Subject: Robot hand for our demonstration stand

Hello,

We run the automation workshop of a technical school and need one robot hand this year. It is a five-fingered right hand that stands on a table at open days, plays rock-paper-scissors, counts, spells with its fingers and speaks. We will build, run and repair it ourselves.

Each finger must spread sideways and bend at the knuckle and the middle joint independently. Its tip should curl as the finger closes. The four fingers must close side by side into a fist, with the thumb folded over it. Visitors stand a few metres away, so we want fingers at least 110 mm long from the knuckle. Any change of gesture should take no more than 3 s.

The hand goes in a cabinet with 320 mm between shelves, on a round stand no more than 125 mm across. It should weigh no more than 1.5 kg. Each fingertip and the thumb must hold 50 g for as long as we like.

Power comes from our bench supply, which is 5 V and 20 A, can be trimmed to 5.5 V, and has an XT60 connector. Please stay within 45 W in normal play. Commands come from a laptop's USB-A port. The hand needs a stop control on itself that cuts all movement but leaves the link to the laptop alive.

Visitors will grab fingers. A finger held still must not burn out its drive. When a drive does wear out, we must be able to change it with hand tools, without breaking any other part. Use is indoors and dry.

We are a small model-making workshop. We can't have moulds or dies made, and one person will assemble the hand at a bench.

Regards,
Workshop lead

**Design reasoning**

**What the gestures demand**

1. **Count the movements.** Four fingers with a spread and two bends make twelve. A thumb that crosses the palm, spreads and bends twice makes four. That is sixteen driven joints, plus four tips that must follow.

2. **Set the load case.** A finger bent 90° at the knuckle lies level. At 131 mm, 50 g asks 0.05 × 9.81 × 0.131 = 0.064 N m. The finger's own 64 g or so, centred about 62 mm out, adds 0.04 N m. The root joint therefore holds about 0.10 N m.

**Where sixteen drives go**

3. **A servo in every driven joint.** The alternative is tendons from a servo bank in the stand. Two rows of eight servos take about 64 × 96 mm, so they would fit. But a middle joint's tendons cross the root and spread axes, so each movement disturbs the others, and one person would have to tension 32 lines. A servo in the joint needs only screws and a lead.

4. **One bought micro servo throughout.** It measures 23 × 12 × 24 mm, and gives 0.24 N m at stall, of which I count on half, 0.12 N m, for long holds. A straight finger stalls at 0.24 / 0.131 = 1.8 N at its tip.

5. **Tips moved by a rod.** Four more servos would raise the stalled current to 20 A, the whole supply. Instead a crossed four-bar linkage joins each root link to its tip. The 1.2 mm rod has pivots 34.9 mm apart and turns the tip 80° as the middle joint bends 90°.

**Four fingers in one fist**

6. **Link lengths follow the servo.** In the 58 mm root link, the yoke takes 15.6 mm and the servo plate 40 mm, which leaves 2.4 mm. With 35 mm and 38 mm beyond it, the finger is 131 mm long.

7. **Knuckle axes that cross.** Spread and root axes meet in one point, so upright fingers keep their 36.5 mm pitch as they close. A finger is 33.8 mm wide over its hardware, which leaves 2.7 mm. If two neighbours each lean 1° in their servos' backlash, they lose 2 × 58 × sin 1° = 2.0 mm at the middle joints, which leaves 0.7 mm there. Flat screw heads of 0.5 and 0.6 mm make this possible.

8. **Every bending joint is held on both sides.** A yoke of 2 mm 5052 aluminium has one leg under the servo's horn and the other on a brass bush opposite. The knuckle bracket does the same round the spread servo. A stalled finger's 0.24 N m becomes a couple of 0.24 / 0.027 = 9 N on the two legs.

9. **Wooden links.** Blocks of painted cherry need no mould and stay light. A fingertip is about 14 cm³, or 9 g in cherry. Solid aluminium would weigh 39 g and add 0.03 N m at the root, which takes that servo past its 0.12 N m.

**A palm that carries no finger load**

10. **The load runs through a plate.** The fingers are screwed to a frame of 4 mm 6061, which is bolted to a milled wrist bracket. Beside the board's window, less the screw and standoff holes, about 29 mm of width is left. A 2 N push at the top fingertip, 217 mm higher, gives 0.43 N m / 77 mm³ = 5.6 MPa. With the base clamped, a grab can pull harder than that; at 6061-T6's yield of 240 MPa, the frame bears about 240 × 77 / 217 = 85 N there.

11. **The palm is a cover.** It is routed from cherry, with a hollow 28 mm deep in front of the frame for the board, speaker and servo tails. Its screws pass through 4 mm holes in the frame, so the wood can move.

**A thumb hung under the palm**

12. **The opposition servo hangs upside down in a shelf, with a second bearing below it.** The loaded thumb tilts its axis with about 0.15 N m. A steel pivot under the horn runs in a brass cup in the base, about 17 mm below the servo's own bearing, so each takes about 9 N.

13. **Steel where the thumb hangs on one strip.** The thumb's arm and cross bracket are 2 mm stainless 304, three times as stiff as aluminium of that thickness. Beyond them the thumb uses the fingers' root link.

**Current, held fingers and the stop**

14. **Supply.** In play the servos average 0.5 A each: 16 × 0.5 × 5.5 = 44 W. The logic can draw 0.3 A more from the same supply, which makes 46 W. All stalled, they draw 16 A. The supply is trimmed to 5.5 V to cover losses in cable, switch and fuses.

15. **Held fingers.** The controller measures each servo's share of the current and backs off one that draws over 0.5 A for 5 s. Should the controller hang, each servo's resettable fuse is sure to trip only at 1 A, the full stall; below that, a watchdog must end the pulses.

16. **Stop.** A rocker switch on the back cuts only the servo rail. The logic also runs from the USB cable's 5 V, so the link stays up.

17. **Leads.** They run outside the joints in free loops to one row of headers, where a slot in the frame lets each plug in only one way round. A clip on the back takes any pull on the supply and USB cables. Hook-and-loop straps gather the loops beside the palm; cable ties would have to be cut to free the leads of five servos.

**Making one hand without special tools**

- Frame, shelf, servo plates, levers and rods: laser-cut aluminium. Yokes and brackets are also folded, with an inside radius of one thickness.
- Wrist bracket and spread seats: milled 6061. The base is turned, then milled.
- Finger blocks: sawn to section, then routed; the inner corners of the root blocks' forks have a 3.2 mm radius for the cutter. The palm is routed from both sides.
- Palm back: laser-cut 3 mm plywood. Base pad: cut from rubber sheet. Straps: cut from hook-and-loop tape. Controller board: etched and soldered.
- Bushes, rod and tip posts, pillars and pivot: turned from bar. Lug posts: milled from flat bar.
- Bought: servos, horns, speaker, lamp, switch, connectors, dowels, screws and the table clamp.

**Assembly and repair**

1. Paint the wood and centre all servos under power.
2. Rivet pillars and posts into their plates, and screw the yokes to the blocks.
3. Build each finger outward from its spread servo. Each bending servo gets its lug post over the lead before it goes onto its plate.
4. Fit standoffs, board, wrist bracket, shelf and opposition servo to the frame, then the fingers.
5. Fit the palm, then the thumb from below.
6. Plug in the leads with every joint bent, so that they have slack, and close the back.
7. Press the cup into the base, set the pivot into it, bolt the hand down and glue on the pad. Close the straps round the leads and cables beside the palm.
8. Clamp the base to the table, then set zeros and limits.

To change a middle servo, take off the end of the finger and unscrew the servo's plate from the wood. The thumb's cap is only taped on.

**Check against the brief**

| Target | Verdict |
|---|---|
| One hand a year, no moulds or dies | Met |
| Rock-paper-scissors, counting, spelling | Rock, paper, scissors and four are planned; the poses for the other numbers and the letters must still be worked out |
| Finger movements, curling tips | Met; full spread only when the neighbours lean away |
| Fist with thumb over it | Met on paper, with 2.7 mm between fingers and the thumb's end 23 mm in front of the index finger; backlash to be tested |
| Finger at least 110 mm | Met: 131 mm |
| Gesture within 3 s | To be tested; the longest planned sequence takes 1.9 s |
| Height 320 mm | Met: 147 + 131 = 278 mm |
| Stand 125 mm | Met: 110 mm |
| Mass 1.5 kg | Estimated at 1.1 to 1.3 kg; to be weighed |
| 50 g at each tip | Not shown for endless holds: the fingers need about 0.10 of 0.12 N m, but the servo's heat must be worked out. To be tested for the thumb, whose spread servo comes to about 0.11 N m |
| 45 W, 5.5 V, 20 A | Missed by estimate: 46 W in play, so the controller must keep the servos to 7.8 A on average; 16 A stalled; to be measured |
| XT60, USB-A | Met |
| Stop with live link | To be tested; the switch cuts only the servo rail, and USB feeds the logic |
| Held finger | To be tested; it depends on the controller's program, still to be written |
| Drive change with hand tools | To be tested; every servo is held by screws, and the straps round the leads of five open by hand |
| Speech; assembly by one person | To be tested |
| Indoor, dry use | Met; the servos and the board aren't sealed, so it must stay dry |

Weak spots:

- The servos have no brakes, so the hand goes slack when stopped. A raised finger may then sink, though all movement should be cut; whether that will do is still to be asked of the workshop.
- There are no touch sensors.
- Pinching 100 g goes past the servos' long-hold torque, so it is limited to 5 s.

One I don't accept: a push of about 2 N at the top fingertip can tip the hand when it stands loose: 1.1 × 9.81 × 0.052 / 0.278. Visitors will grab fingers, and it could fall on someone's foot. So a screw clamp with 50 mm of throat comes with the hand, which never plays without it. It grips the base's bare top behind the palm, on the little finger's side, clear of thumb, cables and stop switch. With its jaw 37 mm from the base's centre and tightened to 1 kN, it holds 1000 × (0.052 − 0.037) / 0.278 = 54 N at that fingertip from the worst side. It ties the hand to a place near the table's edge; it comes off for the cabinet, and isn't counted in the hand's mass.

Before release, the clamp must be tested by pulling at the fingertips from all sides. Held down, the hand no longer tips out of a hard grab, so the same pulls must show that the finger joints and their servos bear it. The sum speaks against it: 54 × 0.131 = 7 N m at the knuckle, where the servo stalls at 0.24 N m. A slip clutch or breakaway joint must be designed in first.

The clamp is bought, and isn't drawn in the model that follows.

design.py (build123d, millimetres) builds the pieces and their assembly, and ends with product, the parts list, where each made piece names the folder of its shop programs. Its other words: bodies: what moves as one, the first standing still; joins: how the copies of a body hold; joints: a tree, each at 0 in the pose drawn; loops: pins that close a linkage; cables: drawn only; order: each copy with the way it comes from, and how far; show: about six seconds of the product at work; yearly: how many are made in a year; spec: the ratings, loads, sizes and flows of such a product; drives: what moves each axis; tools: tool points with their payload. Part 1 of 2:

FILE: design.py
"""Five-finger right hand of painted wood, with a hobby servo in each of its sixteen driven joints."""

import math
from collections import defaultdict

from build123d import *


# A joint's frame: its axis is x with the horn toward +x, the link runs along +z, and it bends toward -y.

# Screws and their holes
M2, M2_CLEAR, M3, M3_CLEAR, M4, M4_CLEAR, M5, M5_CLEAR = 2, 2.2, 3, 3.4, 4, 4.5, 5, 5.5
M2_CORE, M3_CORE, M4_CORE, M5_CORE, CORE_DEEPER = 1.6, 2.5, 3.3, 4.2, 2.5  # tap drills, and how far they go past the thread
LUG_TAP, LUG_CORE = 5, 6.5  # depth of thread and tap drill under a servo's lug
HORN_SCREW_HEAD = (3.5, 0.6)  # JCIS 10-70 No. 0 pan head, type 2: flat enough to pass the next finger
RIVET_D, RIVET_HEAD = 2.3, 3.5  # a spigot, peened flush into its countersink, which also takes a JCIS 10-70 No. 0 countersunk M2, type 3
WOOD_PILOT, WOOD_CLEAR, WOOD_CLOSE = 1.6, 2.4, 2.25  # for 2.2 mm tapping screws; in a close hole they bear like dowels
PALM_PILOT, PALM_CLEAR, PALM_PILOT_DEPTH = 2.1, 4, 14  # for 2.9 mm screws, with room for the wood to move
STANDOFF_HOLE = 4.2  # self-clinching M3 standoff

# Micro servo 23 x 12 x 24; heights are counted from its bottom
SERVO_X, SERVO_W, SERVO_NEAR, SERVO_FAR = -8.5, 12, 6, 17
CASE_H, TOWER_H, SPLINE_H, CASE_SEAMS = 18.5, 21, 24, (3, 11.5)
LUG_H, LUG_T, LUG_L, LUG_HOLES = 11.5, 2, 4.5, (8.5, -19.5)
LUG_X, CASE_SCREW = SERVO_X + LUG_H, (2.2, 0.3, 1.7)  # the case screws' heads: across, sunk, and from the edges
SPLINE_D, SPLINE_ROOT, SPLINE_TEETH, SHAFT_IN, SHAFT_TAP = 4.8, 4.3, 20, 5, 6.5  # 20-tooth servo spline
LEAD_X, GROMMET = SERVO_X + CASE_SEAMS[0], (2, 4, 1)  # the flat lead leaves the middle of the shaft's end, at the bottom cover's seam
LEAD_SLOT, LEAD_SLOT_Y = (SERVO_X + 1.5, SERVO_X + 6), -2.3  # its way under the lug, open toward +y: from x to x, and its floor
SERVO_GAP, SEAT_GAP, LEG_GAP = 0.4, 0.5, 0.8  # room round its case, under it, and to the legs of a bracket
HORN_D, HORN_T, HORN_HUB, HORN_PCD = 20, 1.5, 7, 14

# Brackets of sheet, as thick as their M2 screws; the inside radius of a bend is one thickness
SHEET = 2
SEAT_X = SERVO_X - SEAT_GAP
PLATE_X = SEAT_X - SHEET
HORN_X = SERVO_X + SPLINE_H
HORN_LEG_X, HORN_FACE = HORN_X - SHEET, HORN_X + HORN_T
IDLER_LEG_X, IDLER_NECK, IDLER_EYE = PLATE_X - LEG_GAP, 8, 10
YOKE_W, YOKE_WEB, YOKE_SCREWS = 12, 13.6, (-4.5, 4.5)
HORN_EYE, HUB_HOLE, SPLINE_SLOT = 19, 7.3, 5.4  # the yoke slides over the spline by this slot
YOKE_TOP = YOKE_WEB + SHEET
SEAT_ENDS = (-22.5, 12)
TAB_Y, TAB_W, TAB_END, TAB_HOLE = SERVO_W / 2 + LEG_GAP, 11, 3.5, 3.2  # a driver reaches the spread horn's centre screw through the hole
SEAT_HALF = TAB_Y - SHEET
BACK_LEG_Y, BACK_LEG_TOP = 10, -9  # behind the root servo there is room for the spread horn
PLATE_HALF, PLATE_END, PLATE_PLAY, PLATE_SCREWS = 8.5, -40, 0.3, ((-5, -29), (5, -36))

# Pivots: brass journals in reamed holes
IDLER_D, PIVOT_D, PIVOT_PLAY = 6, 4, 0.05
IDLER_L, IDLER_FLOOR, IDLER_BORE = LEG_GAP + SHEET + 0.1, 1, 4.2  # a cup, which the yoke's eye centres while its screw goes in
SPACER_D, SPACER_L, SLEEVE_CHAMFER = 4, LUG_H + SEAT_GAP, 0.2
LUG_POST_BAR, LUG_POST_BACK = (8, 4), -4.5  # the y of its back, whose corner passes under the heads of the yoke's screws
ROD_W, ROD_T, ROD_PLAY = 7, 1.2, 0.1
POST_D, ROD_POST, POST_TAP, POST_CORE = 5, 3.3, 3.2, 3.8  # the collar that sets the rod off the plate; the depth of thread and tap drill
POST_L, ROD_SCREW = ROD_POST + ROD_T + ROD_PLAY, (2.5, 5, 0.5)  # a wafer-head M2: its length, and a head flat enough to pass the next finger
TIP_POST, TIP_POST_HEAD = 1.7, (5.5, 0.5)  # a shoulder rivet, on which the rod floats
ROD_X = PLATE_X - ROD_POST - ROD_PLAY / 2
ROD_START, ROD_END = (-7, -7), (4.3, -9)  # (y, z) from the middle axis and from the tip axis

# Links
ROOT_L, MIDDLE_L, TIP_L, THUMB_TIP_L = 58, 35, 38, 46
FINGER_W, TIP_W, FINGER_T = 23, 24, 22
ROOT_R, TIP_R, DOME_L, DOME_TURN, DOME_STEPS = 5, 6, 10, 84, 8
BLOCK_START, GROOVE_W, YOKE_PILOT_DEPTH, PLATE_PILOT_DEPTH = 13, YOKE_W + 0.2, 13, 9.5
FORK_END, FORK_FLOOR, FORK_R, FORK_LIP = 3, -23, 3.2, (9, -19)
BACK_STOP = 5  # the fork's back prong meets the next block so many degrees past straight, long before the rod's dead point
LEAD_NOTCH = (SERVO_NEAR, BLOCK_START + 1)  # in the back prong, from z to z
TONGUE_W, CHEEK_GAP, JOINT_ROOM, SHOULDER = 15, 16, 11.6, (-10.6, -8)  # the shoulder's height on the palm side and at the back
PIN_D, PIN_L, PIN_SEAT, PIN_HOLE, PIN_DEPTH = 3, 24, 2.97, 3.1, 22.4  # pressed into the lever, free in the wood
PIN_BUSH, PIN_BUSH_HOLE = (4.95, 3.03, 15.7), 5
LEVER_SCREWS, LEVER_R = (19, 26), 3.5
CAP_WALL, CAP_START, CAP_SKIRT, CAP_EDGE_R = 2.2, -9, 1, 2

# Base and wrist bracket
PAD_D, PAD_T = 104, 1
BASE_D, BASE_T, BASE_CHAMFER = 110, 18, 0.8
BASE_TOP = PAD_T + BASE_T
WRIST_W, WRIST_H, FOOT_T, FOOT_Y, WRIST_Y, FOOT_R = 60, 19.5, 3, -35, -23, 2
WRIST_BOLTS, BOLT_TAP = ((-24, -29), (24, -29)), 11
UNDER_SCREWS, UNDER_TAP, BASE_RECESS, PAD_HOLE = ((-20, -12), (4, -12)), 11, (58, 11), 9
FRAME_SCREWS, FRAME_TAP = ((-22, 30), (5, 30)), 10
SHELF_SCREWS, SHELF_TAP, SHELF_LEFT, SHELF_FRONT = ((-4, -14), (-4, 0)), 5, -21, -18.5
SHELF_DOWELS, DOWEL_L, DOWEL_SLIP, DOWEL_CORE = ((-16, -6), (8, -6)), 6, 3.02, (2.8, 5)  # ISO 2338, pressed into the wrist bracket
DOWEL_DEPTH, (SLOT_DOWEL, HOLE_DOWEL) = DOWEL_L - SHEET, SHELF_DOWELS
DOWEL_SLOT_W, DOWEL_SLOT_TRAVEL = 3.05, 1  # along the line of the dowels, so that their distance may scatter
THUMB_POCKET = (12, -20, 5.5)  # from this x and y on, and its corner radius
WRIST_TOP = BASE_TOP + WRIST_H

# Palm; outlines are (x, z)
PALM_FRONT, PALM_BACK, PALM_WALL, SIDE_WALL, LEDGE_W = -24, 18, 4, 5, 13.5
PALM_BOTTOM, PALM_TOP, PALM_RIGHT, PALM_R = 39, 135, 51, 10
FLOOR_R, POCKET_R = 3, 5.5
STEP_R = 2.2  # the cutter rounds the corners of the steps
PALM_LEFT, PALM_FLARE, LEFT_WALL_TOP = -44, 17, 70
PALM_STEPS = [(PALM_RIGHT, 106), (43, 111), (22, 122), (22, PALM_TOP), (-1, 133), (-1, 126), (-29, 116), (-29, 103), (-40, 98)]
PALM_LEFT_TOP = 92
RIGHT_LEDGE, RUN_OUT = (62, 96), 12
SPEAKER_AT, SPEAKER_D, SPEAKER_PLAY, SPEAKER_HOLE, SPEAKER_SEAT = (-3, 62), 30, 0.4, 26, 1.5
LAMP_AT, LAMP_HOLE, BEZEL_D = (11, 110), 8, 11
FRAME_Y, FRAME_T, FRAME_PLAY, BACK_T = 8, 4, 0.5, 3
FRAME_BACK, STANDOFF_L = FRAME_Y + FRAME_T, PALM_BACK - FRAME_Y


def left_edge(z, inset=0.0):
    """The palm's flared side, or a line so far inside it, at height z."""
    flare = math.radians(PALM_FLARE)
    return PALM_LEFT - (z - PALM_BOTTOM) * math.tan(flare) + inset / math.cos(flare), z


PALM_SCREWS = [left_edge(47, 9), left_edge(62, 9), (42, 70), (42, 88)]
BACK_POSTS = [(-38, 80), (-28, 47), (39.3, 79), (30, 49)]
BACK_TOP, BACK_SIDES = 96, (-44, 41)
PLUG_BAY = [(26.5, 57.5), (8.5, 57.5), (8.5, 59.5), (-3, 59.5), (-3, 72), (-24, 72)]  # open at the top, so that no cable is threaded
SWITCH_AT, SWITCH_HOLE, SWITCH_WINDOW = (-5, 49), (19.2, 12.9), (21, 15)  # KCD1 rocker cut-out, and its room in the frame
FRAME_FOOT, FRAME_R, LAND_HALF, LEAD_VALLEYS = 23, 3, 8, [(16.5, 105), (-9, 112)]
WINDOW_HALF, WINDOW_Z, WINDOW_R = 25.5, (54.5, 57.5, 67.5), 1.5  # over the sockets: its two sills and its top

# Controller board, seen from the back of the hand
BOARD_AT, BOARD_L, BOARD_W, BOARD_T, BOARD_R = (1, 77), 70, 46, 1.6, 2
BOARD_HOLES, BOARD_HOLE = [(x, y) for x in (-31, 31) for y in (-17, 17)], 3.2
PITCH, CHANNELS, CHANNEL_PITCH = 2.54, 16, 3
HEADER_AT, SOCKET_ROW, BOARD_NOTCH = (0, 3), -14.5, (8, 25, -18.6)
SUPPLY_AT, SERIAL_AT, SPEAKER_SOCKET_AT, LAMP_SOCKET_AT = [(x, SOCKET_ROW) for x in (-16.5, 0, 12.3, 20.8)]
SUPPLY_SOCKET, SUPPLY_PITCH, SUPPLY_HOLE, SUPPLY_NOSE = (15.6, 8.2, 15.6), 7.2, 4.5, 7.8  # XT60
SWITCH_PADS, SWITCH_PAD_HOLE = [(-29.5, -9), (-29.5, -3)], 2.15
HEADER_H, SERVO_PLUG, PLUG_RIB = 2.5, (2.7, 7.8, 14), 0.8  # Futaba J: the rib lies on the edge of the white wire
KEY_GAP, RIB_GAP = 0.35, 2.5  # from a servo plug to the edges of its slot in the frame: turned round, its rib doesn't pass
SERIAL_SOCKET, SMALL_SOCKET = (14.9, 5.8, 7), (7.4, 5.8, 7)  # JST XH
BOARD_TOP, PLUG_PROUD, PLUG_GRIP = FRAME_BACK - STANDOFF_L, 3, 0.04

# Cables
SERVO_VOLTS, STALL_AMPS = 4.8, 1
SUPPLY_VOLTS, SUPPLY_AMPS = 5.5, 20  # a 5 V supply, trimmed up by what cable, switch and fuses drop on the way to a stalled servo
WIRE_D, POWER_WIRE_D, SERIAL_CABLE_D = 1.1, 2.8, 4
LEAD_R = 3.9  # a servo lead's first bend
CLIP_POST, CLIP_D, CLIP_T, CLIP_W, CLIP_REACH = BACK_POSTS[-1], 6, 1.2, 9.5, 9  # takes a pull on the three black cables
BUNDLE_D = 7  # round those three as they lie loose: the clip squeezes their rubber by a seventh
SWITCH_TABS, SWITCH_TAB, SWITCH_DEPTH, RECEPTACLE = (-3.5, 3.5), (0.8, 4.8, 6.2), 11, (3.4, 7, 14)
TIE_AT, TIE_TURN, TIE_D, TIE_W, TIE_T = Vector(69, 28, 66), 130, 10.4, 5, 1  # straps that open by hand, to free a servo's lead
LEAD_TIE_AT, LEAD_TIE_D = Vector(69, 20, 141), 4.6
JACK_AT, JACK_TURN = (-8, 92), 120  # the supply's socket, on the desk
USB_AT, USB_TURN, USB_BODY = (129, -123), -70, (36, 16, 8)

# The seat of a spread servo stands on the frame's edge by a step, and its foot is screwed to the frame's back
SPREAD_TOP, SPREAD_LAND, SPREAD_END, SPREAD_SCREWS = 11, -23.5, -37, (-27, -33.5)
SPREAD_STEP, SPREAD_FOOT_T = 1, 5

# The fingers: spread axis (x, z), range of spread, and the pose (spread, root bend, middle bend).
# Spread and root axis cross in the knuckle, so that upright fingers lie one pitch apart, and close side by side into a fist.
# A finger is 33.8 wide over its hardware, so that neighbours still pass when each leans 1 degree toward the other in its servo's backlash.
KNUCKLE_PITCH, MIDDLE_X = 36.5, 3
FINGER_Y = FRAME_BACK - SPREAD_STEP - (HORN_X - LUG_X) - BACK_LEG_Y
FINGERS = {
    "index": ((MIDDLE_X + KNUCKLE_PITCH, 132), (0, 40), (18, -5, 10)),
    "middle": ((MIDDLE_X, 147), (-25, 15), (-6, -8, 0)),
    "ring": ((MIDDLE_X - KNUCKLE_PITCH, 131), (-40, 0), (-28, 35, 38)),
    "little": ((MIDDLE_X - 2 * KNUCKLE_PITCH, 107), (-50, 0), (-25, 18, 32)),
}
SEAT_LEANS = {"index": 20, "middle": 0, "ring": -20, "little": -28}
# The spreads at which its neighbours leave a finger its whole range
MAKE_WAY = {"index": {"middle": -10}, "middle": {"index": 30, "ring": -40, "little": -45}, "ring": {"middle": 0, "little": -45},
            "little": {"middle": 0, "ring": 0}}
ROOT_RANGE, MIDDLE_RANGE = (-10, 90), (0, 90)

# The thumb
OPPOSITION_AT = (34, -9)
THUMB_SEAT, THUMB_SEAT_LEAN, ARM_W = (40, -10, 53), 40, 16  # the spread axis, from the opposition axis
OPPOSITION_Z = WRIST_TOP + SHEET + LUG_X + LUG_T
CROSS_L = YOKE_TOP + TAB_Y
# Under the horn a hollow pivot runs in a cup in the base, and takes the thumb's tilt off the servo
THUMB_PIVOT_D, THUMB_FLANGE, THUMB_END_PLAY = 8, (22, 2), 0.3
HORN_PILOT, HORN_PILOT_PLAY = 1.3, 0.03  # the depth of the recess that centres the pivot on the horn's rim
FLANGE_Z = OPPOSITION_Z - HORN_FACE - THUMB_FLANGE[1]
ARM_Z = FLANGE_Z - SHEET
THUMB_PIVOT_PLAY = 0.1  # of which the cup takes back 0.03 as it is pressed in
THUMB_BUSH_D, THUMB_BUSH_L, THUMB_BUSH_FLOOR, THUMB_BUSH_GRIP, LEAD_IN = 10, 7, 1, 0.04, 0.4
THUMB_PIVOT_L = FLANGE_Z - (BASE_TOP - THUMB_BUSH_L + THUMB_BUSH_FLOOR + THUMB_END_PLAY)
# Opposition is counted about z from the x axis, spread from upright, and the bends from straight
THUMB_POSE = {"opposition": -27, "spread": 40, "root": 38, "end": 7}
THUMB_RANGE = {"opposition": (-57, 33), "spread": (40, 90), "root": (38, 108), "end": (0, 90)}

MIN_Z = (Align.CENTER, Align.CENTER, Align.MIN)
X, Y, Z = Vector(1, 0, 0), Vector(0, 1, 0), Vector(0, 0, 1)


def at_x(x):
    """A sketch plane with (y, z), facing +x."""
    return Plane.YZ.offset(x)


def at_y(y):
    """A sketch plane with (x, z), facing -y."""
    return Plane.XZ.offset(-y)


def at_z(z):
    return Plane.XY.offset(z)


def outline(plane, corners, radius=0.0):
    """A polygon with rounded corners; a corner's third number is its own radius."""
    with BuildSketch(plane) as sketch:
        Polygon(*[c[:2] for c in corners], align=None)
        for c in corners:
            if r := c[2] if len(c) > 2 else radius:
                fillet(sketch.vertices().sort_by_distance((*c[:2], 0))[0], r)
    face = sketch.sketch.face()
    return face if face.normal_at().dot(plane.z_dir) > 0 else -face


def discs(plane, d, *points):
    with BuildSketch(plane) as sketch:
        with Locations(*points):
            Circle(d / 2)
    return sketch.sketch


def oblong(plane, u0, u1, v0, v1, radius=0.0):
    return outline(plane, [(u0, v0), (u1, v0), (u1, v1), (u0, v1)], radius)


def bend_section(centre, one, other):
    """The quarter ring of a bend about centre, between two directions."""
    with BuildSketch(Plane(centre, one, one.cross(other))) as sketch:
        Circle(2 * SHEET)
        Circle(SHEET, mode=Mode.SUBTRACT)
        Rectangle(2 * SHEET, 2 * SHEET, align=Align.MIN, mode=Mode.INTERSECT)
    return sketch.sketch


def spline_section(plane, play=0.0):
    with BuildSketch(plane) as sketch:
        Polygon(*[Vector((SPLINE_ROOT if k % 2 else SPLINE_D) / 2 + play, 0).rotate(Axis.Z, k * 180 / SPLINE_TEETH) for k in range(2 * SPLINE_TEETH)],
                align=None)
    return sketch.sketch


def finger_section(z, w, r, t=FINGER_T):
    return oblong(at_z(z), -w / 2, w / 2, -t / 2, t / 2, r)


def dome_row(length, part):
    """Height, width, corner radius and thickness of a fingertip, so far from the foot (0) to the crown (1) of its dome."""
    turn = math.radians(DOME_TURN * part)
    size = math.cos(turn)
    return length - DOME_L + DOME_L * math.sin(turn), TIP_W * size, size * (TIP_R + 4 * (1 - size)), FINGER_T * size


def rivet():
    """A spigot through the sheet under z = 0, with its head in the far face."""
    r, head = RIVET_D / 2, RIVET_HEAD / 2
    with BuildPart() as part:
        with BuildSketch(Plane.XZ):
            Polygon((0, 0), (0, -SHEET), (head, -SHEET), (r, head - r - SHEET), (r, 0), align=None)
        revolve(axis=Axis.Z)
    return part.part


def rivet_holes(plane, *points):
    """For posts that stand on this face of a sheet."""
    return [plane * Pos(*p) * rivet() for p in points]


def lead_slot():
    """The room for a servo's grommet and lead, under the lug at its shaft's end."""
    with BuildPart() as part:
        extrude(oblong(at_x(LEAD_SLOT[0]), LEAD_SLOT_Y, SERVO_W, SERVO_NEAR, 2 * SERVO_NEAR), LEAD_SLOT[1] - LEAD_SLOT[0])
    return part.part


LUG_POINTS = NEAR_LUG, FAR_LUG = [(0, z) for z in LUG_HOLES]
HORN_HOLES = [(0, HORN_PCD / 2), (0, -HORN_PCD / 2)]
YOKE_HOLES = [(HORN_PCD / 2, 0), (-HORN_PCD / 2, 0)]
KNUCKLE_HOLES = [YOKE_HOLES[0], HORN_HOLES[0]]  # those of the spread horn that a driver reaches from the front
# The frame of a finger's spread joint, in that of its knuckle: the horn looks forward, and the yoke's web lies on the thumb side
AT_SPREAD = Plane((0, BACK_LEG_Y + HORN_X, 0), -Y, X).location


# Made pieces

def make_base():
    with BuildPart() as part:
        Cylinder(BASE_D / 2, BASE_T, align=MIN_Z)
        chamfer(part.edges().filter_by(GeomType.CIRCLE), BASE_CHAMFER)
        extrude(discs(at_z(BASE_T), M5, *WRIST_BOLTS), -BOLT_TAP, mode=Mode.SUBTRACT)
        extrude(discs(at_z(BASE_T), M5_CORE, *WRIST_BOLTS), -BOLT_TAP - CORE_DEEPER, mode=Mode.SUBTRACT)
        extrude(discs(at_z(0), M4_CLEAR, *UNDER_SCREWS), BASE_T, mode=Mode.SUBTRACT)
        extrude(discs(at_z(0), M4_CLEAR, OPPOSITION_AT), BASE_T, mode=Mode.SUBTRACT)  # a driver's way to the screw that holds the thumb on
        extrude(discs(at_z(BASE_T), THUMB_BUSH_D, OPPOSITION_AT), -THUMB_BUSH_L, mode=Mode.SUBTRACT)
        extrude(discs(at_z(0), BASE_RECESS[0], (0, 0)), BASE_RECESS[1], mode=Mode.SUBTRACT)
    return part.part


def make_base_pad():
    # Keeps the base from sliding
    with BuildPart() as part:
        Cylinder(PAD_D / 2, PAD_T, align=MIN_Z)
        extrude(discs(at_z(0), PAD_HOLE, *UNDER_SCREWS, OPPOSITION_AT), PAD_T, mode=Mode.SUBTRACT)
    return part.part


def wrist_outline(plane):
    half, (pocket_x, pocket_y, pocket_r) = WRIST_W / 2, THUMB_POCKET
    return outline(plane, [(-half, FOOT_Y, FOOT_R), (half, FOOT_Y, FOOT_R), (half, pocket_y), (pocket_x, pocket_y, pocket_r), (pocket_x, FRAME_Y),
                           (-half, FRAME_Y)])


def make_wrist_bracket():
    with BuildPart() as part:
        extrude(wrist_outline(at_z(0)), WRIST_H)
        extrude(oblong(at_z(FOOT_T), -WRIST_W, WRIST_W, FOOT_Y, WRIST_Y), WRIST_H, mode=Mode.SUBTRACT)
        extrude(discs(at_z(0), M5_CLEAR, *WRIST_BOLTS), FOOT_T, mode=Mode.SUBTRACT)
        for d, deeper in ((M4, 0), (M4_CORE, CORE_DEEPER)):
            extrude(discs(at_z(0), d, *UNDER_SCREWS), UNDER_TAP + deeper, mode=Mode.SUBTRACT)
            extrude(discs(at_y(FRAME_Y), d, *[(x, z - BASE_TOP) for x, z in FRAME_SCREWS]), FRAME_TAP + deeper, mode=Mode.SUBTRACT)
        for d, deeper in ((M3, 0), (M3_CORE, CORE_DEEPER)):
            extrude(discs(at_z(WRIST_H), d, *SHELF_SCREWS), -SHELF_TAP - deeper, mode=Mode.SUBTRACT)
        for d, depth in ((PIN_SEAT, DOWEL_DEPTH), DOWEL_CORE):
            extrude(discs(at_z(WRIST_H), d, *SHELF_DOWELS), -depth, mode=Mode.SUBTRACT)
    return part.part


def board_point(x, y):
    """A place on the board as (x, z) of the hand."""
    return BOARD_AT[0] - x, BOARD_AT[1] + y


def seat_point(name, across, along):
    """A place (x, z) by a finger's spread seat, counted from the spread axis."""
    (x, z), lean = FINGERS[name][0], math.radians(SEAT_LEANS[name])
    return x + across * math.cos(lean) + along * math.sin(lean), z - across * math.sin(lean) + along * math.cos(lean)


def make_palm_frame():
    # A flat plate that is screwed to the back of the wrist bracket, and carries the four fingers on the lands of its top edge
    plane, foot, inset, shoulder = at_y(FRAME_BACK), WRIST_W / 2, SIDE_WALL + FRAME_PLAY, LEFT_WALL_TOP + FRAME_PLAY
    index, middle, ring, little = ([(*seat_point(name, side * LAND_HALF, SPREAD_LAND), 1.5) for side in (1, -1)] for name in FINGERS)
    right, wing = PALM_RIGHT - inset, seat_point("little", -LAND_HALF, SPREAD_END)[0]
    corners = [(-foot, FRAME_FOOT), (foot, FRAME_FOOT), (foot, PALM_BOTTOM), (right, PALM_BOTTOM), (right, BACK_TOP), *index, LEAD_VALLEYS[0], *middle,
               LEAD_VALLEYS[1], *ring, *little, (wing, shoulder), (*left_edge(shoulder, inset), 1), left_edge(PALM_BOTTOM, inset), (-foot, PALM_BOTTOM)]
    near, far, (low, sill, top) = BOARD_AT[0] - WINDOW_HALF, BOARD_AT[0] + WINDOW_HALF, WINDOW_Z
    (switch_x, switch_z), (switch_w, switch_h), row = SWITCH_AT, SWITCH_WINDOW, board_point(*HEADER_AT)[1]
    one, other, under = switch_x - switch_w / 2, switch_x + switch_w / 2, switch_z - switch_h / 2
    window = [(near, low), (one, low), (one, under), (other, under), (other, sill), (far, sill), (far, top), (near, top)]
    with BuildPart() as part:
        extrude(outline(plane, corners, FRAME_R), FRAME_T)
        extrude(outline(plane, window, WINDOW_R), FRAME_T, mode=Mode.SUBTRACT)
        extrude(oblong(plane, near, far, row - SERVO_PLUG[1] / 2 - KEY_GAP, row + SERVO_PLUG[1] / 2 + RIB_GAP, WINDOW_R), FRAME_T, mode=Mode.SUBTRACT)
        for d, points in ((M3, [seat_point(name, 0, z) for name in FINGERS for z in SPREAD_SCREWS]), (M4_CLEAR, FRAME_SCREWS), (PALM_CLEAR, PALM_SCREWS),
                          (STANDOFF_HOLE, BACK_POSTS + [board_point(*h) for h in BOARD_HOLES])):
            extrude(discs(plane, d, *points), FRAME_T, mode=Mode.SUBTRACT)
    return part.part


def dowel_slot(plane):
    with BuildSketch(plane) as sketch:
        with Locations(SLOT_DOWEL):
            SlotCenterToCenter(DOWEL_SLOT_TRAVEL, DOWEL_SLOT_W)
    return sketch.sketch


def make_thumb_shelf():
    # Lies on the wrist bracket: one dowel places it by a reamed hole, the other clocks it by a slot. The opposition servo hangs in its window
    plane, (x, y), gap = at_z(WRIST_TOP), OPPOSITION_AT, SERVO_GAP / 2
    with BuildPart() as part:
        extrude(oblong(plane, SHELF_LEFT, PALM_RIGHT - SIDE_WALL - FRAME_PLAY, SHELF_FRONT, FRAME_Y - FRAME_PLAY, 3), SHEET)
        extrude(oblong(plane, x - SERVO_FAR - gap, x + SERVO_NEAR + gap, y - SERVO_W / 2 - gap, y + SERVO_W / 2 + gap, 0.5), SHEET, mode=Mode.SUBTRACT)
        extrude(discs(plane, M2, *[(x + h, y) for h in LUG_HOLES]), SHEET, mode=Mode.SUBTRACT)
        extrude(discs(plane, M3_CLEAR, *SHELF_SCREWS), SHEET, mode=Mode.SUBTRACT)
        extrude(discs(plane, DOWEL_SLIP, HOLE_DOWEL), SHEET, mode=Mode.SUBTRACT)
        extrude(dowel_slot(plane), SHEET, mode=Mode.SUBTRACT)
    return part.part


def make_spread_seat():
    # Holds a spread servo by its lugs, and the idler bush behind it; the servo slides in from the side, with its lead in the slot
    half, gap, foot_x = SERVO_W / 2, SERVO_GAP / 2, LUG_X - SPREAD_STEP
    heel = foot_x - SPREAD_FOOT_T
    with BuildPart() as part:
        extrude(oblong(at_x(PLATE_X), -half, half, SPREAD_LAND, SPREAD_TOP), LUG_X - PLATE_X)
        extrude(oblong(at_x(heel), -half, half, SPREAD_END, SPREAD_LAND), SPREAD_FOOT_T)
        extrude(oblong(at_x(SEAT_X), -half, half, -SERVO_FAR - gap, SERVO_NEAR + gap), LUG_X - SEAT_X, mode=Mode.SUBTRACT)
        add(lead_slot(), mode=Mode.SUBTRACT)
        extrude(discs(at_x(LUG_X), M2, NEAR_LUG), LEAD_SLOT[1] - LUG_X, mode=Mode.SUBTRACT)
        for d, depth in ((M2, LUG_TAP), (M2_CORE, LUG_CORE)):
            extrude(discs(at_x(LUG_X), d, FAR_LUG), -depth, mode=Mode.SUBTRACT)
        extrude(discs(at_x(PLATE_X), M2, (0, 0)), SHEET, mode=Mode.SUBTRACT)
        extrude(discs(at_x(heel), M3_CLEAR, *[(0, z) for z in SPREAD_SCREWS]), SPREAD_FOOT_T, mode=Mode.SUBTRACT)
    return part.part


def palm_corners():
    return [left_edge(PALM_BOTTOM), (PALM_RIGHT, PALM_BOTTOM), PALM_STEPS[0], *[(*p, STEP_R) for p in PALM_STEPS[1:]], left_edge(PALM_LEFT_TOP)]


def pocket_corners():
    """The room in front of the frame; it runs out at the wrist and at the knuckles."""
    wall, ledge, (low, high) = PALM_RIGHT - SIDE_WALL, PALM_RIGHT - LEDGE_W, RIGHT_LEDGE
    below, above, beside = PALM_BOTTOM - RUN_OUT, PALM_TOP + RUN_OUT, left_edge(PALM_LEFT_TOP)[0] - RUN_OUT
    slope = wall - ledge
    return [left_edge(below, LEDGE_W), (wall, below), (wall, low - slope / 2), (ledge, low + slope / 2), (ledge, high - slope / 2), (wall, high + slope / 2),
            (wall, above), (beside, above), (beside, LEFT_WALL_TOP), left_edge(LEFT_WALL_TOP, LEDGE_W)]


def make_palm():
    depth, floor, wall = PALM_BACK - PALM_FRONT, PALM_FRONT + PALM_WALL, PALM_RIGHT - SIDE_WALL
    below, above = PALM_BOTTOM - RUN_OUT, PALM_TOP + RUN_OUT
    with BuildPart() as room:
        extrude(outline(at_y(PALM_BACK), pocket_corners(), POCKET_R), PALM_BACK - floor)
        fillet(room.faces().sort_by(Axis.Y)[0].edges(), FLOOR_R)
    with BuildPart() as part:
        extrude(outline(at_y(PALM_BACK), [left_edge(below), (PALM_RIGHT, below), (PALM_RIGHT, above), left_edge(above)]), depth)
        fillet([e for e in part.faces().sort_by(Axis.Y)[0].edges() if abs(e.tangent_at(0).Z) > 0.5], PALM_R)
        extrude(outline(at_y(PALM_BACK), palm_corners()), depth, mode=Mode.INTERSECT)
        add(room.part, mode=Mode.SUBTRACT)
        extrude(outline(at_y(PALM_BACK), [left_edge(below, SIDE_WALL), (wall, below), (wall, above), left_edge(above, SIDE_WALL)]), PALM_BACK - FRAME_Y,
                mode=Mode.SUBTRACT)
        extrude(discs(at_y(FRAME_Y), PALM_PILOT, *PALM_SCREWS), PALM_PILOT_DEPTH, mode=Mode.SUBTRACT)
        extrude(discs(at_y(floor), SPEAKER_HOLE, SPEAKER_AT), PALM_WALL, mode=Mode.SUBTRACT)
        extrude(discs(at_y(PALM_FRONT + SPEAKER_SEAT), SPEAKER_D + SPEAKER_PLAY, SPEAKER_AT), SPEAKER_SEAT, mode=Mode.SUBTRACT)
        extrude(discs(at_y(floor), LAMP_HOLE, LAMP_AT), PALM_WALL, mode=Mode.SUBTRACT)
    return part.part


def make_palm_back():
    # Closes the back of the hand; the servo, supply and serial plugs stand in its bay
    plane, (left, right) = at_y(PALM_BACK + BACK_T), BACK_SIDES
    corners = [left_edge(PALM_BOTTOM), (PALM_RIGHT, PALM_BOTTOM), PALM_STEPS[0], (right, PALM_STEPS[0][1]), (right, BACK_TOP),
               (PLUG_BAY[0][0], BACK_TOP), *[(*p, 0.8) for p in PLUG_BAY], (PLUG_BAY[-1][0], BACK_TOP),
               (left, BACK_TOP), (left, LEFT_WALL_TOP), left_edge(LEFT_WALL_TOP)]
    with BuildPart() as part:
        extrude(outline(plane, corners, 2), BACK_T)
        with BuildSketch(plane):
            with Locations(SWITCH_AT):
                Rectangle(*SWITCH_HOLE)
            with Locations(*BACK_POSTS):
                Circle(M3_CLEAR / 2)
        extrude(amount=BACK_T, mode=Mode.SUBTRACT)
    return part.part


def make_board():
    # Makes the sixteen pulses, and feeds servos, speaker and lamp
    with BuildPart() as part:
        extrude(oblong(at_z(0), -BOARD_L / 2, BOARD_L / 2, -BOARD_W / 2, BOARD_W / 2, BOARD_R), BOARD_T)
        extrude(oblong(at_z(0), *BOARD_NOTCH[:2], -BOARD_W, BOARD_NOTCH[2], 1), BOARD_T, mode=Mode.SUBTRACT)
        extrude(discs(at_z(0), BOARD_HOLE, *BOARD_HOLES), BOARD_T, mode=Mode.SUBTRACT)
        extrude(discs(at_z(0), SUPPLY_HOLE, *[(SUPPLY_AT[0] + side * SUPPLY_PITCH / 2, SOCKET_ROW) for side in (-1, 1)]), BOARD_T, mode=Mode.SUBTRACT)
        extrude(discs(at_z(0), SWITCH_PAD_HOLE, *SWITCH_PADS), BOARD_T, mode=Mode.SUBTRACT)
    return part.part


def yoke_body():
    """A U that straddles a servo: one leg lies under the horn, the other runs on the idler bush."""
    half, slim, fold_z = YOKE_W / 2, IDLER_NECK / 2, YOKE_WEB - SHEET
    left, right = IDLER_LEG_X + SHEET, HORN_LEG_X - SHEET
    with BuildPart() as part:
        extrude(oblong(at_z(YOKE_WEB), left, right, -half, half), SHEET)
        extrude(bend_section((left, -half, fold_z), -X, Z), YOKE_W, dir=Y)
        extrude(bend_section((right, -half, fold_z), X, Z), YOKE_W, dir=Y)
        with BuildSketch(at_x(HORN_LEG_X)):
            Circle(HORN_EYE / 2)
            Rectangle(YOKE_W, fold_z, align=(Align.CENTER, Align.MIN))
            Circle(HUB_HOLE / 2, mode=Mode.SUBTRACT)
            Rectangle(SPLINE_SLOT, HORN_EYE, align=(Align.CENTER, Align.MAX), mode=Mode.SUBTRACT)
        extrude(amount=SHEET)
        extrude(outline(at_x(IDLER_LEG_X), [(-half, fold_z), (-slim, fold_z - 3, 3), (-slim, 0), (slim, 0), (slim, fold_z - 3, 3), (half, fold_z)]), -SHEET)
        extrude(discs(at_x(IDLER_LEG_X), IDLER_EYE, (0, 0)), -SHEET)
        extrude(discs(at_x(IDLER_LEG_X), IDLER_D, (0, 0)), -SHEET, mode=Mode.SUBTRACT)
    return part.part


def make_yoke():
    with BuildPart() as part:
        add(yoke_body())
        extrude(discs(at_x(HORN_LEG_X), M2, *YOKE_HOLES), SHEET, mode=Mode.SUBTRACT)
        extrude(discs(at_z(YOKE_WEB), WOOD_CLEAR, *[(x, 0) for x in YOKE_SCREWS]), SHEET, mode=Mode.SUBTRACT)
    return part.part


def make_knuckle_bracket():
    """Seat of the root servo, folded round its front."""
    # At the back it runs on as a yoke round the spread servo
    (low, high), fold_x, fold_y, back = SEAT_ENDS, SEAT_X + SHEET, BACK_LEG_Y - SHEET, at_y(BACK_LEG_Y + SHEET)
    half, lip = YOKE_W / 2, fold_y - SEAT_HALF
    with BuildPart() as part:
        add(AT_SPREAD * yoke_body())
        extrude(oblong(back, -HORN_EYE, fold_x, -HORN_EYE, HORN_EYE), SHEET, mode=Mode.SUBTRACT)
        extrude(outline(back, [(fold_x, low), (0, low, 5), (HORN_EYE / 2, -half), (fold_x, -half)]), SHEET)
        extrude(AT_SPREAD * discs(at_x(HORN_LEG_X), M2, *KNUCKLE_HOLES), SHEET, mode=Mode.SUBTRACT)
        extrude(bend_section((fold_x, fold_y, low), -X, Y), BACK_LEG_TOP - low, dir=Z)
        extrude(outline(at_x(PLATE_X), [(-SEAT_HALF, low, 2), (fold_y, low), (fold_y, BACK_LEG_TOP), (SEAT_HALF, BACK_LEG_TOP + lip, 3), (SEAT_HALF, high, 4),
                                        (-SEAT_HALF, high, 4)]), SHEET)
        extrude(bend_section((fold_x, -SEAT_HALF, -TAB_W / 2), -X, -Y), TAB_W, dir=Z)
        extrude(outline(at_y(-TAB_Y), [(fold_x, -TAB_W / 2), (TAB_END, -TAB_W / 2, 1), (TAB_END, TAB_W / 2, 1), (fold_x, TAB_W / 2)]), SHEET)
        extrude(discs(at_y(-TAB_Y), TAB_HOLE, (0, 0)), SHEET, mode=Mode.SUBTRACT)
        extrude(discs(at_x(PLATE_X), M2, (0, 0)), SHEET, mode=Mode.SUBTRACT)
        add(rivet_holes(at_x(SEAT_X), *LUG_POINTS), mode=Mode.SUBTRACT)
    return part.part


def make_thumb_cross():
    # A yoke with a flange, on which the thumb's root servo sits crosswise
    (low, high), fold_y, start, end = SEAT_ENDS, -SEAT_X - SHEET, IDLER_LEG_X + SHEET + 1, HORN_LEG_X - SHEET - 1
    fold_z, top, flange = YOKE_TOP + SHEET, CROSS_L + SEAT_HALF, at_y(-PLATE_X)
    with BuildPart() as part:
        add(yoke_body())
        extrude(discs(at_x(HORN_LEG_X), M2, *YOKE_HOLES), SHEET, mode=Mode.SUBTRACT)
        extrude(oblong(at_z(YOKE_WEB), start, end, 0, fold_y), SHEET)
        extrude(bend_section((start, fold_y, fold_z), Y, -Z), end - start, dir=X)
        extrude(outline(flange, [(start, fold_z), (end, fold_z), (high, fold_z + 3, 3), (high, top, 4), (low, top, 3), (low, fold_z + 1.5, 3),
                                 (start, fold_z + 1.5, 1)]), SHEET)
        extrude(discs(flange, M2, (0, CROSS_L)), SHEET, mode=Mode.SUBTRACT)
        add(rivet_holes(at_y(-SEAT_X), *[(z, CROSS_L) for z in LUG_HOLES]), mode=Mode.SUBTRACT)
    return part.part


def make_thumb_arm():
    # Reaches out under the palm from the pivot's flange, and seats the thumb's spread servo
    t, half, (reach, side, height) = SHEET, ARM_W / 2, THUMB_SEAT
    top, seat_x, lean = ARM_Z + t, reach + SEAT_X, math.radians(THUMB_SEAT_LEAN)
    fold_x, fold_z = seat_x - 2 * t, top + t

    def seat(y, z):
        return side + y * math.cos(lean) - z * math.sin(lean), height + y * math.sin(lean) + z * math.cos(lean)

    with BuildPart() as part:
        extrude(outline(at_z(top), [(fold_x, half), (-HORN_D / 2, half, 7.5), (-HORN_D / 2, -half, 7.5), (fold_x, -half)]), -t)
        with Locations((0, 0, top)):
            CounterSinkHole(THUMB_PIVOT_D / 2, THUMB_PIVOT_D / 2 + LEAD_IN, t, 90)
        extrude(discs(at_z(top), M2, *[(z, y) for y, z in HORN_HOLES]), -t, mode=Mode.SUBTRACT)
        extrude(bend_section((fold_x, -half, fold_z), X, -Z), ARM_W, dir=Y)
        extrude(outline(at_x(seat_x), [(-half, fold_z), (half, fold_z), (half, fold_z + 10, 5), (*seat(SEAT_HALF, SEAT_ENDS[1]), 4),
                                       (*seat(-SEAT_HALF, SEAT_ENDS[1]), 4), (-half, fold_z + 12, 5)]), -t)
        extrude(discs(at_x(seat_x), M2, seat(0, 0)), -t, mode=Mode.SUBTRACT)
        add(rivet_holes(at_x(seat_x), *[seat(*p) for p in LUG_POINTS]), mode=Mode.SUBTRACT)
    return part.part


def make_thumb_pivot():
    # Its flange stands on the arm at z = 0, and holds the horn in a recess; the horn's screws clamp all three, and the centre screw goes up its bore
    flange_d, flange_t = THUMB_FLANGE
    with BuildPart() as part:
        extrude(discs(at_z(0), flange_d, (0, 0)), flange_t + HORN_PILOT)
        extrude(discs(at_z(0), THUMB_PIVOT_D - THUMB_PIVOT_PLAY, (0, 0)), -THUMB_PIVOT_L)
        chamfer(part.edges().filter_by(GeomType.CIRCLE).sort_by(Axis.Z)[0], LEAD_IN)
        extrude(discs(at_z(flange_t), HORN_D + HORN_PILOT_PLAY, (0, 0)), HORN_PILOT, mode=Mode.SUBTRACT)
        chamfer(part.faces().sort_by(Axis.Z)[-1].inner_wires()[0].edges(), LEAD_IN)
        Hole(M4_CLEAR / 2)
        extrude(discs(at_z(0), M2_CLEAR, *[(z, y) for y, z in HORN_HOLES]), flange_t, mode=Mode.SUBTRACT)
    return part.part


def make_thumb_bush():
    # Pressed into the base; its floor catches the thumb if the centre screw should come out
    with BuildPart() as part:
        Cylinder((THUMB_BUSH_D + THUMB_BUSH_GRIP) / 2, THUMB_BUSH_L, align=MIN_Z)
        chamfer(part.edges().filter_by(GeomType.CIRCLE).sort_by(Axis.Z)[0], LEAD_IN)
        with Locations((0, 0, THUMB_BUSH_L)):
            CounterSinkHole(THUMB_PIVOT_D / 2, THUMB_PIVOT_D / 2 + LEAD_IN, THUMB_BUSH_L - THUMB_BUSH_FLOOR, 90)
        Hole(M4_CLEAR / 2)
    return part.part


def make_servo_plate():
    # Seat of the servo in a root link, with the fixed end of the tip rod
    lobe, top = ROD_START[0] - 3.5, SEAT_ENDS[1]
    with BuildPart() as part:
        extrude(outline(at_x(PLATE_X), [(-PLATE_HALF, PLATE_END), (PLATE_HALF, PLATE_END), (PLATE_HALF, 2), (3, top), (-3, top), (lobe, ROD_START[1] + 3),
                                        (lobe, ROD_START[1] - 4), (-PLATE_HALF, ROD_START[1] - 9)], 2.5), SHEET)
        extrude(discs(at_x(PLATE_X), M2, (0, 0)), SHEET, mode=Mode.SUBTRACT)
        add(rivet_holes(at_x(SEAT_X), *LUG_POINTS), mode=Mode.SUBTRACT)
        add(rivet_holes(Plane((PLATE_X, *ROD_START), z_dir=-X), (0, 0)), mode=Mode.SUBTRACT)
        extrude(discs(at_x(PLATE_X), WOOD_CLOSE, *PLATE_SCREWS), SHEET, mode=Mode.SUBTRACT)
    return part.part


def make_tip_lever():
    # The crank on a fingertip's cheek; it carries the pin
    plane, (y, z), r, top = at_x(-TIP_W / 2), ROD_END, LEVER_R, LEVER_SCREWS[1] + LEVER_R
    with BuildPart() as part:
        extrude(outline(plane, [(-r, top), (-r, -2), (y + 1, z - r - 1.5), (y + r + 1, z - 0.5), (r, 6), (r, top)], 3), -SHEET)
        add(rivet_holes(Plane((-TIP_W / 2 - SHEET, y, z), z_dir=-X), (0, 0)), mode=Mode.SUBTRACT)
        extrude(discs(plane, PIN_SEAT, (0, 0)), -SHEET, mode=Mode.SUBTRACT)
        extrude(discs(plane, WOOD_CLOSE, *[(0, z) for z in LEVER_SCREWS]), -SHEET, mode=Mode.SUBTRACT)
    return part.part


ROD_L = math.hypot(ROD_END[0] - ROD_START[0], MIDDLE_L + ROD_END[1] - ROD_START[1])


def make_tip_rod():
    with BuildPart() as part:
        with BuildSketch(at_x(ROD_X)):
            SlotCenterPoint((0, ROD_L / 2), (0, 0), ROD_W)
            with Locations((0, 0), (0, ROD_L)):
                Circle(PIVOT_D / 2, mode=Mode.SUBTRACT)
        extrude(amount=-ROD_T)
    return part.part


def yoke_seat():
    # What a wooden block gives up for its yoke: a groove that locates the web, and two pilot holes
    with BuildPart() as part:
        extrude(oblong(at_z(YOKE_TOP), -TIP_W, TIP_W, -GROOVE_W / 2, GROOVE_W / 2), -YOKE_TOP)
        extrude(discs(at_z(YOKE_TOP), WOOD_PILOT, *[(x, 0) for x in YOKE_SCREWS]), YOKE_PILOT_DEPTH)
    return part.part


def stop_height(y):
    """The foot of the next block, bent back onto its stop, at this y of a root block."""
    back = math.radians(BACK_STOP)
    return ROOT_L + BLOCK_START / math.cos(back) - y * math.tan(back)


def make_root_block():
    half, side, (notch_low, notch_high) = SERVO_W / 2 + SERVO_GAP, FINGER_W / 2, LEAD_NOTCH
    top, front = ROOT_L + BLOCK_START, ROOT_L + FORK_END
    with BuildPart() as part:
        extrude(finger_section(BLOCK_START, FINGER_W, ROOT_R), top - BLOCK_START)
        add(yoke_seat(), mode=Mode.SUBTRACT)
        extrude(outline(at_x(0), [(-FINGER_T, front), (0, front), (0, stop_height(0)), (FINGER_T, stop_height(FINGER_T)), (FINGER_T, top + 1),
                                  (-FINGER_T, top + 1)]), side, both=True, mode=Mode.SUBTRACT)
        for x, floor in ((FORK_LIP[0], ROOT_L + FORK_FLOOR), (side, ROOT_L + FORK_LIP[1])):
            extrude(outline(at_x(x), [(-half, top), (-half, floor, FORK_R), (half, floor, FORK_R), (half, top)]), -FINGER_W, mode=Mode.SUBTRACT)
        extrude(oblong(at_x(SEAT_X), -FINGER_T, FINGER_T, ROOT_L + PLATE_END - PLATE_PLAY, top), -side, mode=Mode.SUBTRACT)
        extrude(oblong(at_x(LEAD_SLOT[1]), 0, FINGER_T, ROOT_L + notch_low, ROOT_L + notch_high), -side, mode=Mode.SUBTRACT)
        extrude(discs(at_x(SEAT_X), WOOD_PILOT, *[(y, ROOT_L + z) for y, z in PLATE_SCREWS]), PLATE_PILOT_DEPTH, mode=Mode.SUBTRACT)
    return part.part


def shoulder_section():
    """The middle block beside its tongue: it hugs the cheeks of the tip, and lets them turn toward the palm."""
    half, (front, back) = FINGER_T / 2, SHOULDER
    with BuildSketch(at_x(0)) as sketch:
        Polygon((-half, BLOCK_START), (half, BLOCK_START), (half, MIDDLE_L + back), (0, MIDDLE_L + back), (0, MIDDLE_L - JOINT_ROOM), (-half, MIDDLE_L + front),
                align=None)
        with Locations((0, MIDDLE_L)):
            Circle(JOINT_ROOM, mode=Mode.SUBTRACT)
    return sketch.sketch


def make_middle_block():
    with BuildPart() as part:
        with BuildSketch(at_x(0)):
            with Locations((0, MIDDLE_L)):
                Circle(FINGER_T / 2)
                Rectangle(FINGER_T, MIDDLE_L - BLOCK_START, align=(Align.CENTER, Align.MAX))
        extrude(amount=TONGUE_W / 2, both=True)
        extrude(shoulder_section(), FINGER_W / 2, both=True)
        extrude(finger_section(BLOCK_START, FINGER_W, ROOT_R), MIDDLE_L, mode=Mode.INTERSECT)
        add(yoke_seat(), mode=Mode.SUBTRACT)
        extrude(discs(at_x(0), PIN_BUSH_HOLE, (0, MIDDLE_L)), TONGUE_W, both=True, mode=Mode.SUBTRACT)
    return part.part


def domed_block(start, length):
    with BuildPart() as part:
        extrude(finger_section(start, TIP_W, TIP_R), length - DOME_L - start)
        loft([finger_section(*dome_row(length, k / DOME_STEPS)) for k in range(DOME_STEPS + 1)])
    return part.part


def make_fingertip():
    r, side = FINGER_T / 2, at_x(-TIP_W / 2)
    with BuildPart() as part:
        add(domed_block(-r - 1, TIP_L))
        with BuildSketch(at_x(0)):
            Rectangle(2 * FINGER_T, FINGER_T, align=(Align.CENTER, Align.MAX))
            Circle(r, mode=Mode.SUBTRACT)
        extrude(amount=TIP_W, both=True, mode=Mode.SUBTRACT)
        extrude(oblong(at_z(JOINT_ROOM), -CHEEK_GAP / 2, CHEEK_GAP / 2, -FINGER_T, FINGER_T), -2 * FINGER_T, mode=Mode.SUBTRACT)
        extrude(discs(side, PIN_HOLE, (0, 0)), PIN_DEPTH, mode=Mode.SUBTRACT)
        extrude(discs(side, WOOD_PILOT, *[(0, z) for z in LEVER_SCREWS]), PLATE_PILOT_DEPTH, mode=Mode.SUBTRACT)
    return part.part


def make_thumb_tip():
    with BuildPart() as part:
        add(domed_block(BLOCK_START, THUMB_TIP_L))
        add(yoke_seat(), mode=Mode.SUBTRACT)
    return part.part


def make_thumb_cap():
    """Covers the heel of the thumb's root servo."""
    face, side, heel = -SERVO_W / 2, SERVO_X + CASE_H + SERVO_GAP, SEAT_ENDS[0]
    with BuildPart() as part:
        extrude(outline(at_y(CAP_SKIRT), [(SERVO_X, CAP_START), (SERVO_X, heel - CAP_WALL), (side + CAP_WALL, heel - CAP_WALL, FORK_R + CAP_WALL),
                                          (side + CAP_WALL, CAP_START)]), CAP_SKIRT - face + CAP_WALL)
        fillet([e for e in part.faces().sort_by(Axis.Y)[0].edges() if e.center().X > SERVO_X + 1 and e.center().Z < CAP_START - 1], CAP_EDGE_R)
        extrude(outline(at_y(CAP_SKIRT), [(SERVO_X, CAP_START), (SERVO_X, heel), (side, heel, FORK_R), (side, CAP_START)]), CAP_SKIRT - face,
                mode=Mode.SUBTRACT)
    return part.part


def sleeve(d, bore, length):
    """A turned sleeve that stands on z = 0."""
    with BuildPart() as part:
        Cylinder(d / 2, length, align=MIN_Z)
        chamfer(part.edges().filter_by(GeomType.CIRCLE).sort_by(Axis.Z)[0], SLEEVE_CHAMFER)
        Hole(bore / 2)
    return part.part


def make_idler_bush():
    with BuildPart() as part:
        add(sleeve(IDLER_D - PIVOT_PLAY, M2_CLEAR, IDLER_L))
        extrude(discs(at_z(IDLER_FLOOR), IDLER_BORE, (0, 0)), IDLER_L, mode=Mode.SUBTRACT)
    return part.part

def make_servo_spacer():
    # A pillar, riveted into its seat, and tapped for the screw of the lug at a servo's motor end
    with BuildPart() as part:
        Cylinder(SPACER_D / 2, SPACER_L, align=MIN_Z)
        add(rivet())
        for d, depth in ((M2, LUG_TAP), (M2_CORE, LUG_CORE)):
            extrude(discs(at_z(SPACER_L), d, (0, 0)), -depth, mode=Mode.SUBTRACT)
    return part.part


def make_lug_post():
    # A C of flat bar that bridges a servo's lead: it goes on from the side, is screwed to the lug, and then to the seat
    (wide, thick), z = LUG_POST_BAR, NEAR_LUG[1]
    with BuildPart() as part:
        extrude(oblong(at_x(SEAT_X), LUG_POST_BACK, LUG_POST_BACK + wide, z - thick / 2, z + thick / 2), SPACER_L)
        add(lead_slot(), mode=Mode.SUBTRACT)
        extrude(discs(at_x(SEAT_X), M2, NEAR_LUG), SPACER_L, mode=Mode.SUBTRACT)
    return part.part


def make_rod_post():
    """Riveted into the servo plate; the rod runs on it between a collar and the thin head of a screw, which seats on the post's end."""
    with BuildPart() as part:
        Cylinder(POST_D / 2, ROD_POST, align=MIN_Z)
        Cylinder((PIVOT_D - PIVOT_PLAY) / 2, POST_L, align=MIN_Z)
        chamfer(part.edges().filter_by(GeomType.CIRCLE).sort_by(Axis.Z)[-1], SLEEVE_CHAMFER)
        for d, depth in ((M2, POST_TAP), (M2_CORE, POST_CORE)):
            extrude(discs(at_z(POST_L), d, (0, 0)), -depth, mode=Mode.SUBTRACT)
        add(rivet())
    return part.part


def make_tip_post():
    # Rivets the rod to the tip lever, and leaves it free to turn
    with BuildPart() as part:
        Cylinder((PIVOT_D - PIVOT_PLAY) / 2, TIP_POST, align=MIN_Z)
        extrude(discs(at_z(TIP_POST), TIP_POST_HEAD[0], (0, 0)), TIP_POST_HEAD[1])
        add(rivet())
    return part.part


def make_pin_bush():
    return sleeve(*PIN_BUSH)


# Bought pieces

def make_servo():
    half, top, (head_d, sunk, inset) = SERVO_W / 2, SERVO_X + CASE_H, CASE_SCREW
    near, far = SERVO_NEAR + LUG_L, -SERVO_FAR - LUG_L
    grommet_t, grommet_w, grommet_l = GROMMET
    with BuildPart() as part:
        extrude(oblong(at_x(SERVO_X), -half, half, -SERVO_FAR, SERVO_NEAR, 1), CASE_H)
        chamfer(part.faces().sort_by(Axis.X)[0].edges(), 0.5)
        extrude(discs(at_x(SERVO_X), head_d, *[(y, z) for y in (inset - half, half - inset) for z in (inset - SERVO_FAR, SERVO_NEAR - inset)]), sunk,
                mode=Mode.SUBTRACT)
        for seam in CASE_SEAMS:
            with BuildSketch(at_x(SERVO_X + seam)):
                with Locations((0, (SERVO_NEAR - SERVO_FAR) / 2)):
                    Rectangle(2 * SERVO_W, 2 * SERVO_FAR)
                    RectangleRounded(SERVO_W - 0.4, SERVO_NEAR + SERVO_FAR - 0.4, 0.8, mode=Mode.SUBTRACT)
            extrude(amount=0.3, mode=Mode.SUBTRACT)
        extrude(outline(at_x(LUG_X), [(half, near - 2.5), (half - 2.5, near), (2.5 - half, near), (-half, near - 2.5), (-half, far + 2.5), (2.5 - half, far),
                                      (half - 2.5, far), (half, far + 2.5)]), LUG_T)
        extrude(discs(at_x(LUG_X), M2_CLEAR, *LUG_POINTS), LUG_T, mode=Mode.SUBTRACT)
        extrude(discs(at_x(top), SERVO_W - 1, (0, 0)), TOWER_H - CASE_H)
        extrude(discs(at_x(top), SERVO_W / 2, (0, -SERVO_NEAR)), TOWER_H - CASE_H)
        extrude(discs(at_x(SERVO_X + TOWER_H), SPLINE_D + 0.06, (0, 0)), -SHAFT_IN, mode=Mode.SUBTRACT)
        extrude(oblong(at_z(SERVO_NEAR), LEAD_X - grommet_t / 2, LEAD_X + grommet_t / 2, -grommet_w / 2, grommet_w / 2, 0.5), grommet_l)
    return part.part


def make_servo_shaft():
    with BuildPart() as part:
        extrude(discs(at_x(SERVO_X + TOWER_H), SPLINE_D, (0, 0)), -SHAFT_IN)
        extrude(spline_section(at_x(SERVO_X + TOWER_H)), SPLINE_H - TOWER_H)
        extrude(discs(at_x(SERVO_X + SPLINE_H), M2, (0, 0)), -SHAFT_TAP, mode=Mode.SUBTRACT)
    return part.part


def make_horn():
    hub_x = SERVO_X + TOWER_H + 0.3
    with BuildPart() as part:
        with BuildSketch(at_x(HORN_X)):
            Circle(HORN_D / 2)
            Circle(M2_CLEAR / 2, mode=Mode.SUBTRACT)
            with PolarLocations(HORN_PCD / 2, 4):
                Circle(M2_CLEAR / 2, mode=Mode.SUBTRACT)
        extrude(amount=HORN_T)
        extrude(discs(at_x(hub_x), HORN_HUB, (0, 0)), HORN_X - hub_x)
        extrude(spline_section(at_x(hub_x), 0.02), HORN_X - hub_x, mode=Mode.SUBTRACT)
    return part.part


def pan_screw(d, length, head_d, head_h, point):
    """A pan head with a cross recess; the head bears on z = 0."""
    with BuildPart() as part:
        with BuildSketch(Plane.XZ):
            Polygon((0, -length), (d / 2 - point[0], -length), (d / 2, point[1] - length), (d / 2, 0), (head_d / 2, 0), (head_d / 2, 0.45 * head_h),
                    (0.42 * head_d, 0.8 * head_h), (0.3 * head_d, head_h), (0, head_h), align=None)
        revolve(axis=Axis.Z)
        with BuildSketch(at_z(head_h)):
            Rectangle(0.5 * head_d, 0.12 * head_d)
            Rectangle(0.12 * head_d, 0.5 * head_d)
        extrude(amount=-0.6 * head_h, mode=Mode.SUBTRACT)
    return part.part


def machine_screw(d, length):
    """ISO 7045."""
    return pan_screw(d, length, *{2: (4, 1.6), 3: (5.6, 2.4)}[d], (0.12 * d, 0.12 * d))


def horn_screw(length):
    return pan_screw(M2, length, *HORN_SCREW_HEAD, (0.12 * M2, 0.12 * M2))


def make_rod_screw():
    return pan_screw(M2, *ROD_SCREW, (0.12 * M2, 0.12 * M2))


def sunk_screw(length):
    """Countersunk, with a cross recess; its top lies on z = 0."""
    r, head, point = M2 / 2, RIVET_HEAD / 2, 0.12 * M2
    with BuildPart() as part:
        with BuildSketch(Plane.XZ):
            Polygon((0, -length), (r - point, -length), (r, point - length), (r, r - head), (head, 0), (0, 0), align=None)
        revolve(axis=Axis.Z)
        with BuildSketch():
            Rectangle(head, 0.24 * head)
            Rectangle(0.24 * head, head)
        extrude(amount=r - head, mode=Mode.SUBTRACT)
    return part.part


def tapping_screw(d, length):
    """ISO 7049."""
    return pan_screw(d, length, *{2.2: (4.2, 1.8), 2.9: (5.5, 2.4)}[d], (0.4 * d, 0.8 * d))


def cap_screw(d, length):
    """ISO 4762."""
    head_d, key = {2: (3.8, 1.5), 4: (7, 3), 5: (8.5, 4)}[d]
    with BuildPart() as part:
        Cylinder(head_d / 2, d, align=MIN_Z)
        extrude(discs(at_z(0), d, (0, 0)), -length)
        ends = part.edges().filter_by(GeomType.CIRCLE).sort_by(Axis.Z)
        chamfer([ends[0], ends[-1]], 0.1 * d)
        with BuildSketch(at_z(d)):
            RegularPolygon(key / 2, 6, major_radius=False)
        extrude(amount=-0.55 * d, mode=Mode.SUBTRACT)
    return part.part


def dowel(length):
    """ISO 2338."""
    with BuildPart() as part:
        Cylinder(PIN_D / 2, length, align=MIN_Z)
        chamfer(part.edges().filter_by(GeomType.CIRCLE), 0.3)
    return part.part


def make_standoff():
    with BuildPart() as part:
        Cylinder(STANDOFF_HOLE / 2, STANDOFF_L, align=MIN_Z)
        Hole(M3 / 2)
    return part.part


def make_speaker():
    """Its rim lies on z = 0 and it sounds toward +z."""
    r, basket = SPEAKER_D / 2, SPEAKER_HOLE / 2 - 0.3
    with BuildPart() as part:
        with BuildSketch(Plane.XZ):
            with BuildLine():
                Polyline((4, -0.8), (r - 4, 1), (r - 3, 1.6), (r - 2, 1), (r - 1.6, 1), (r - 1.6, 2.2), (r, 2.2), (r, 0), (basket, 0), (basket - 2, -3),
                         (8, -3), (8, -6.5), (0, -6.5), (0, 0.6))
                RadiusArc((0, 0.6), (4, -0.8), 6.5)
            make_face()
        revolve(axis=Axis.Z)
    return part.part


def make_bezel():
    with BuildPart() as part:
        Cylinder(BEZEL_D / 2, 1.5, align=MIN_Z)
        chamfer(part.edges().sort_by(Axis.Z)[-1], 0.8)
        extrude(discs(at_z(0), LAMP_HOLE - 0.1, (0, 0)), -PALM_WALL - 1)
        Hole(2.55)
    return part.part
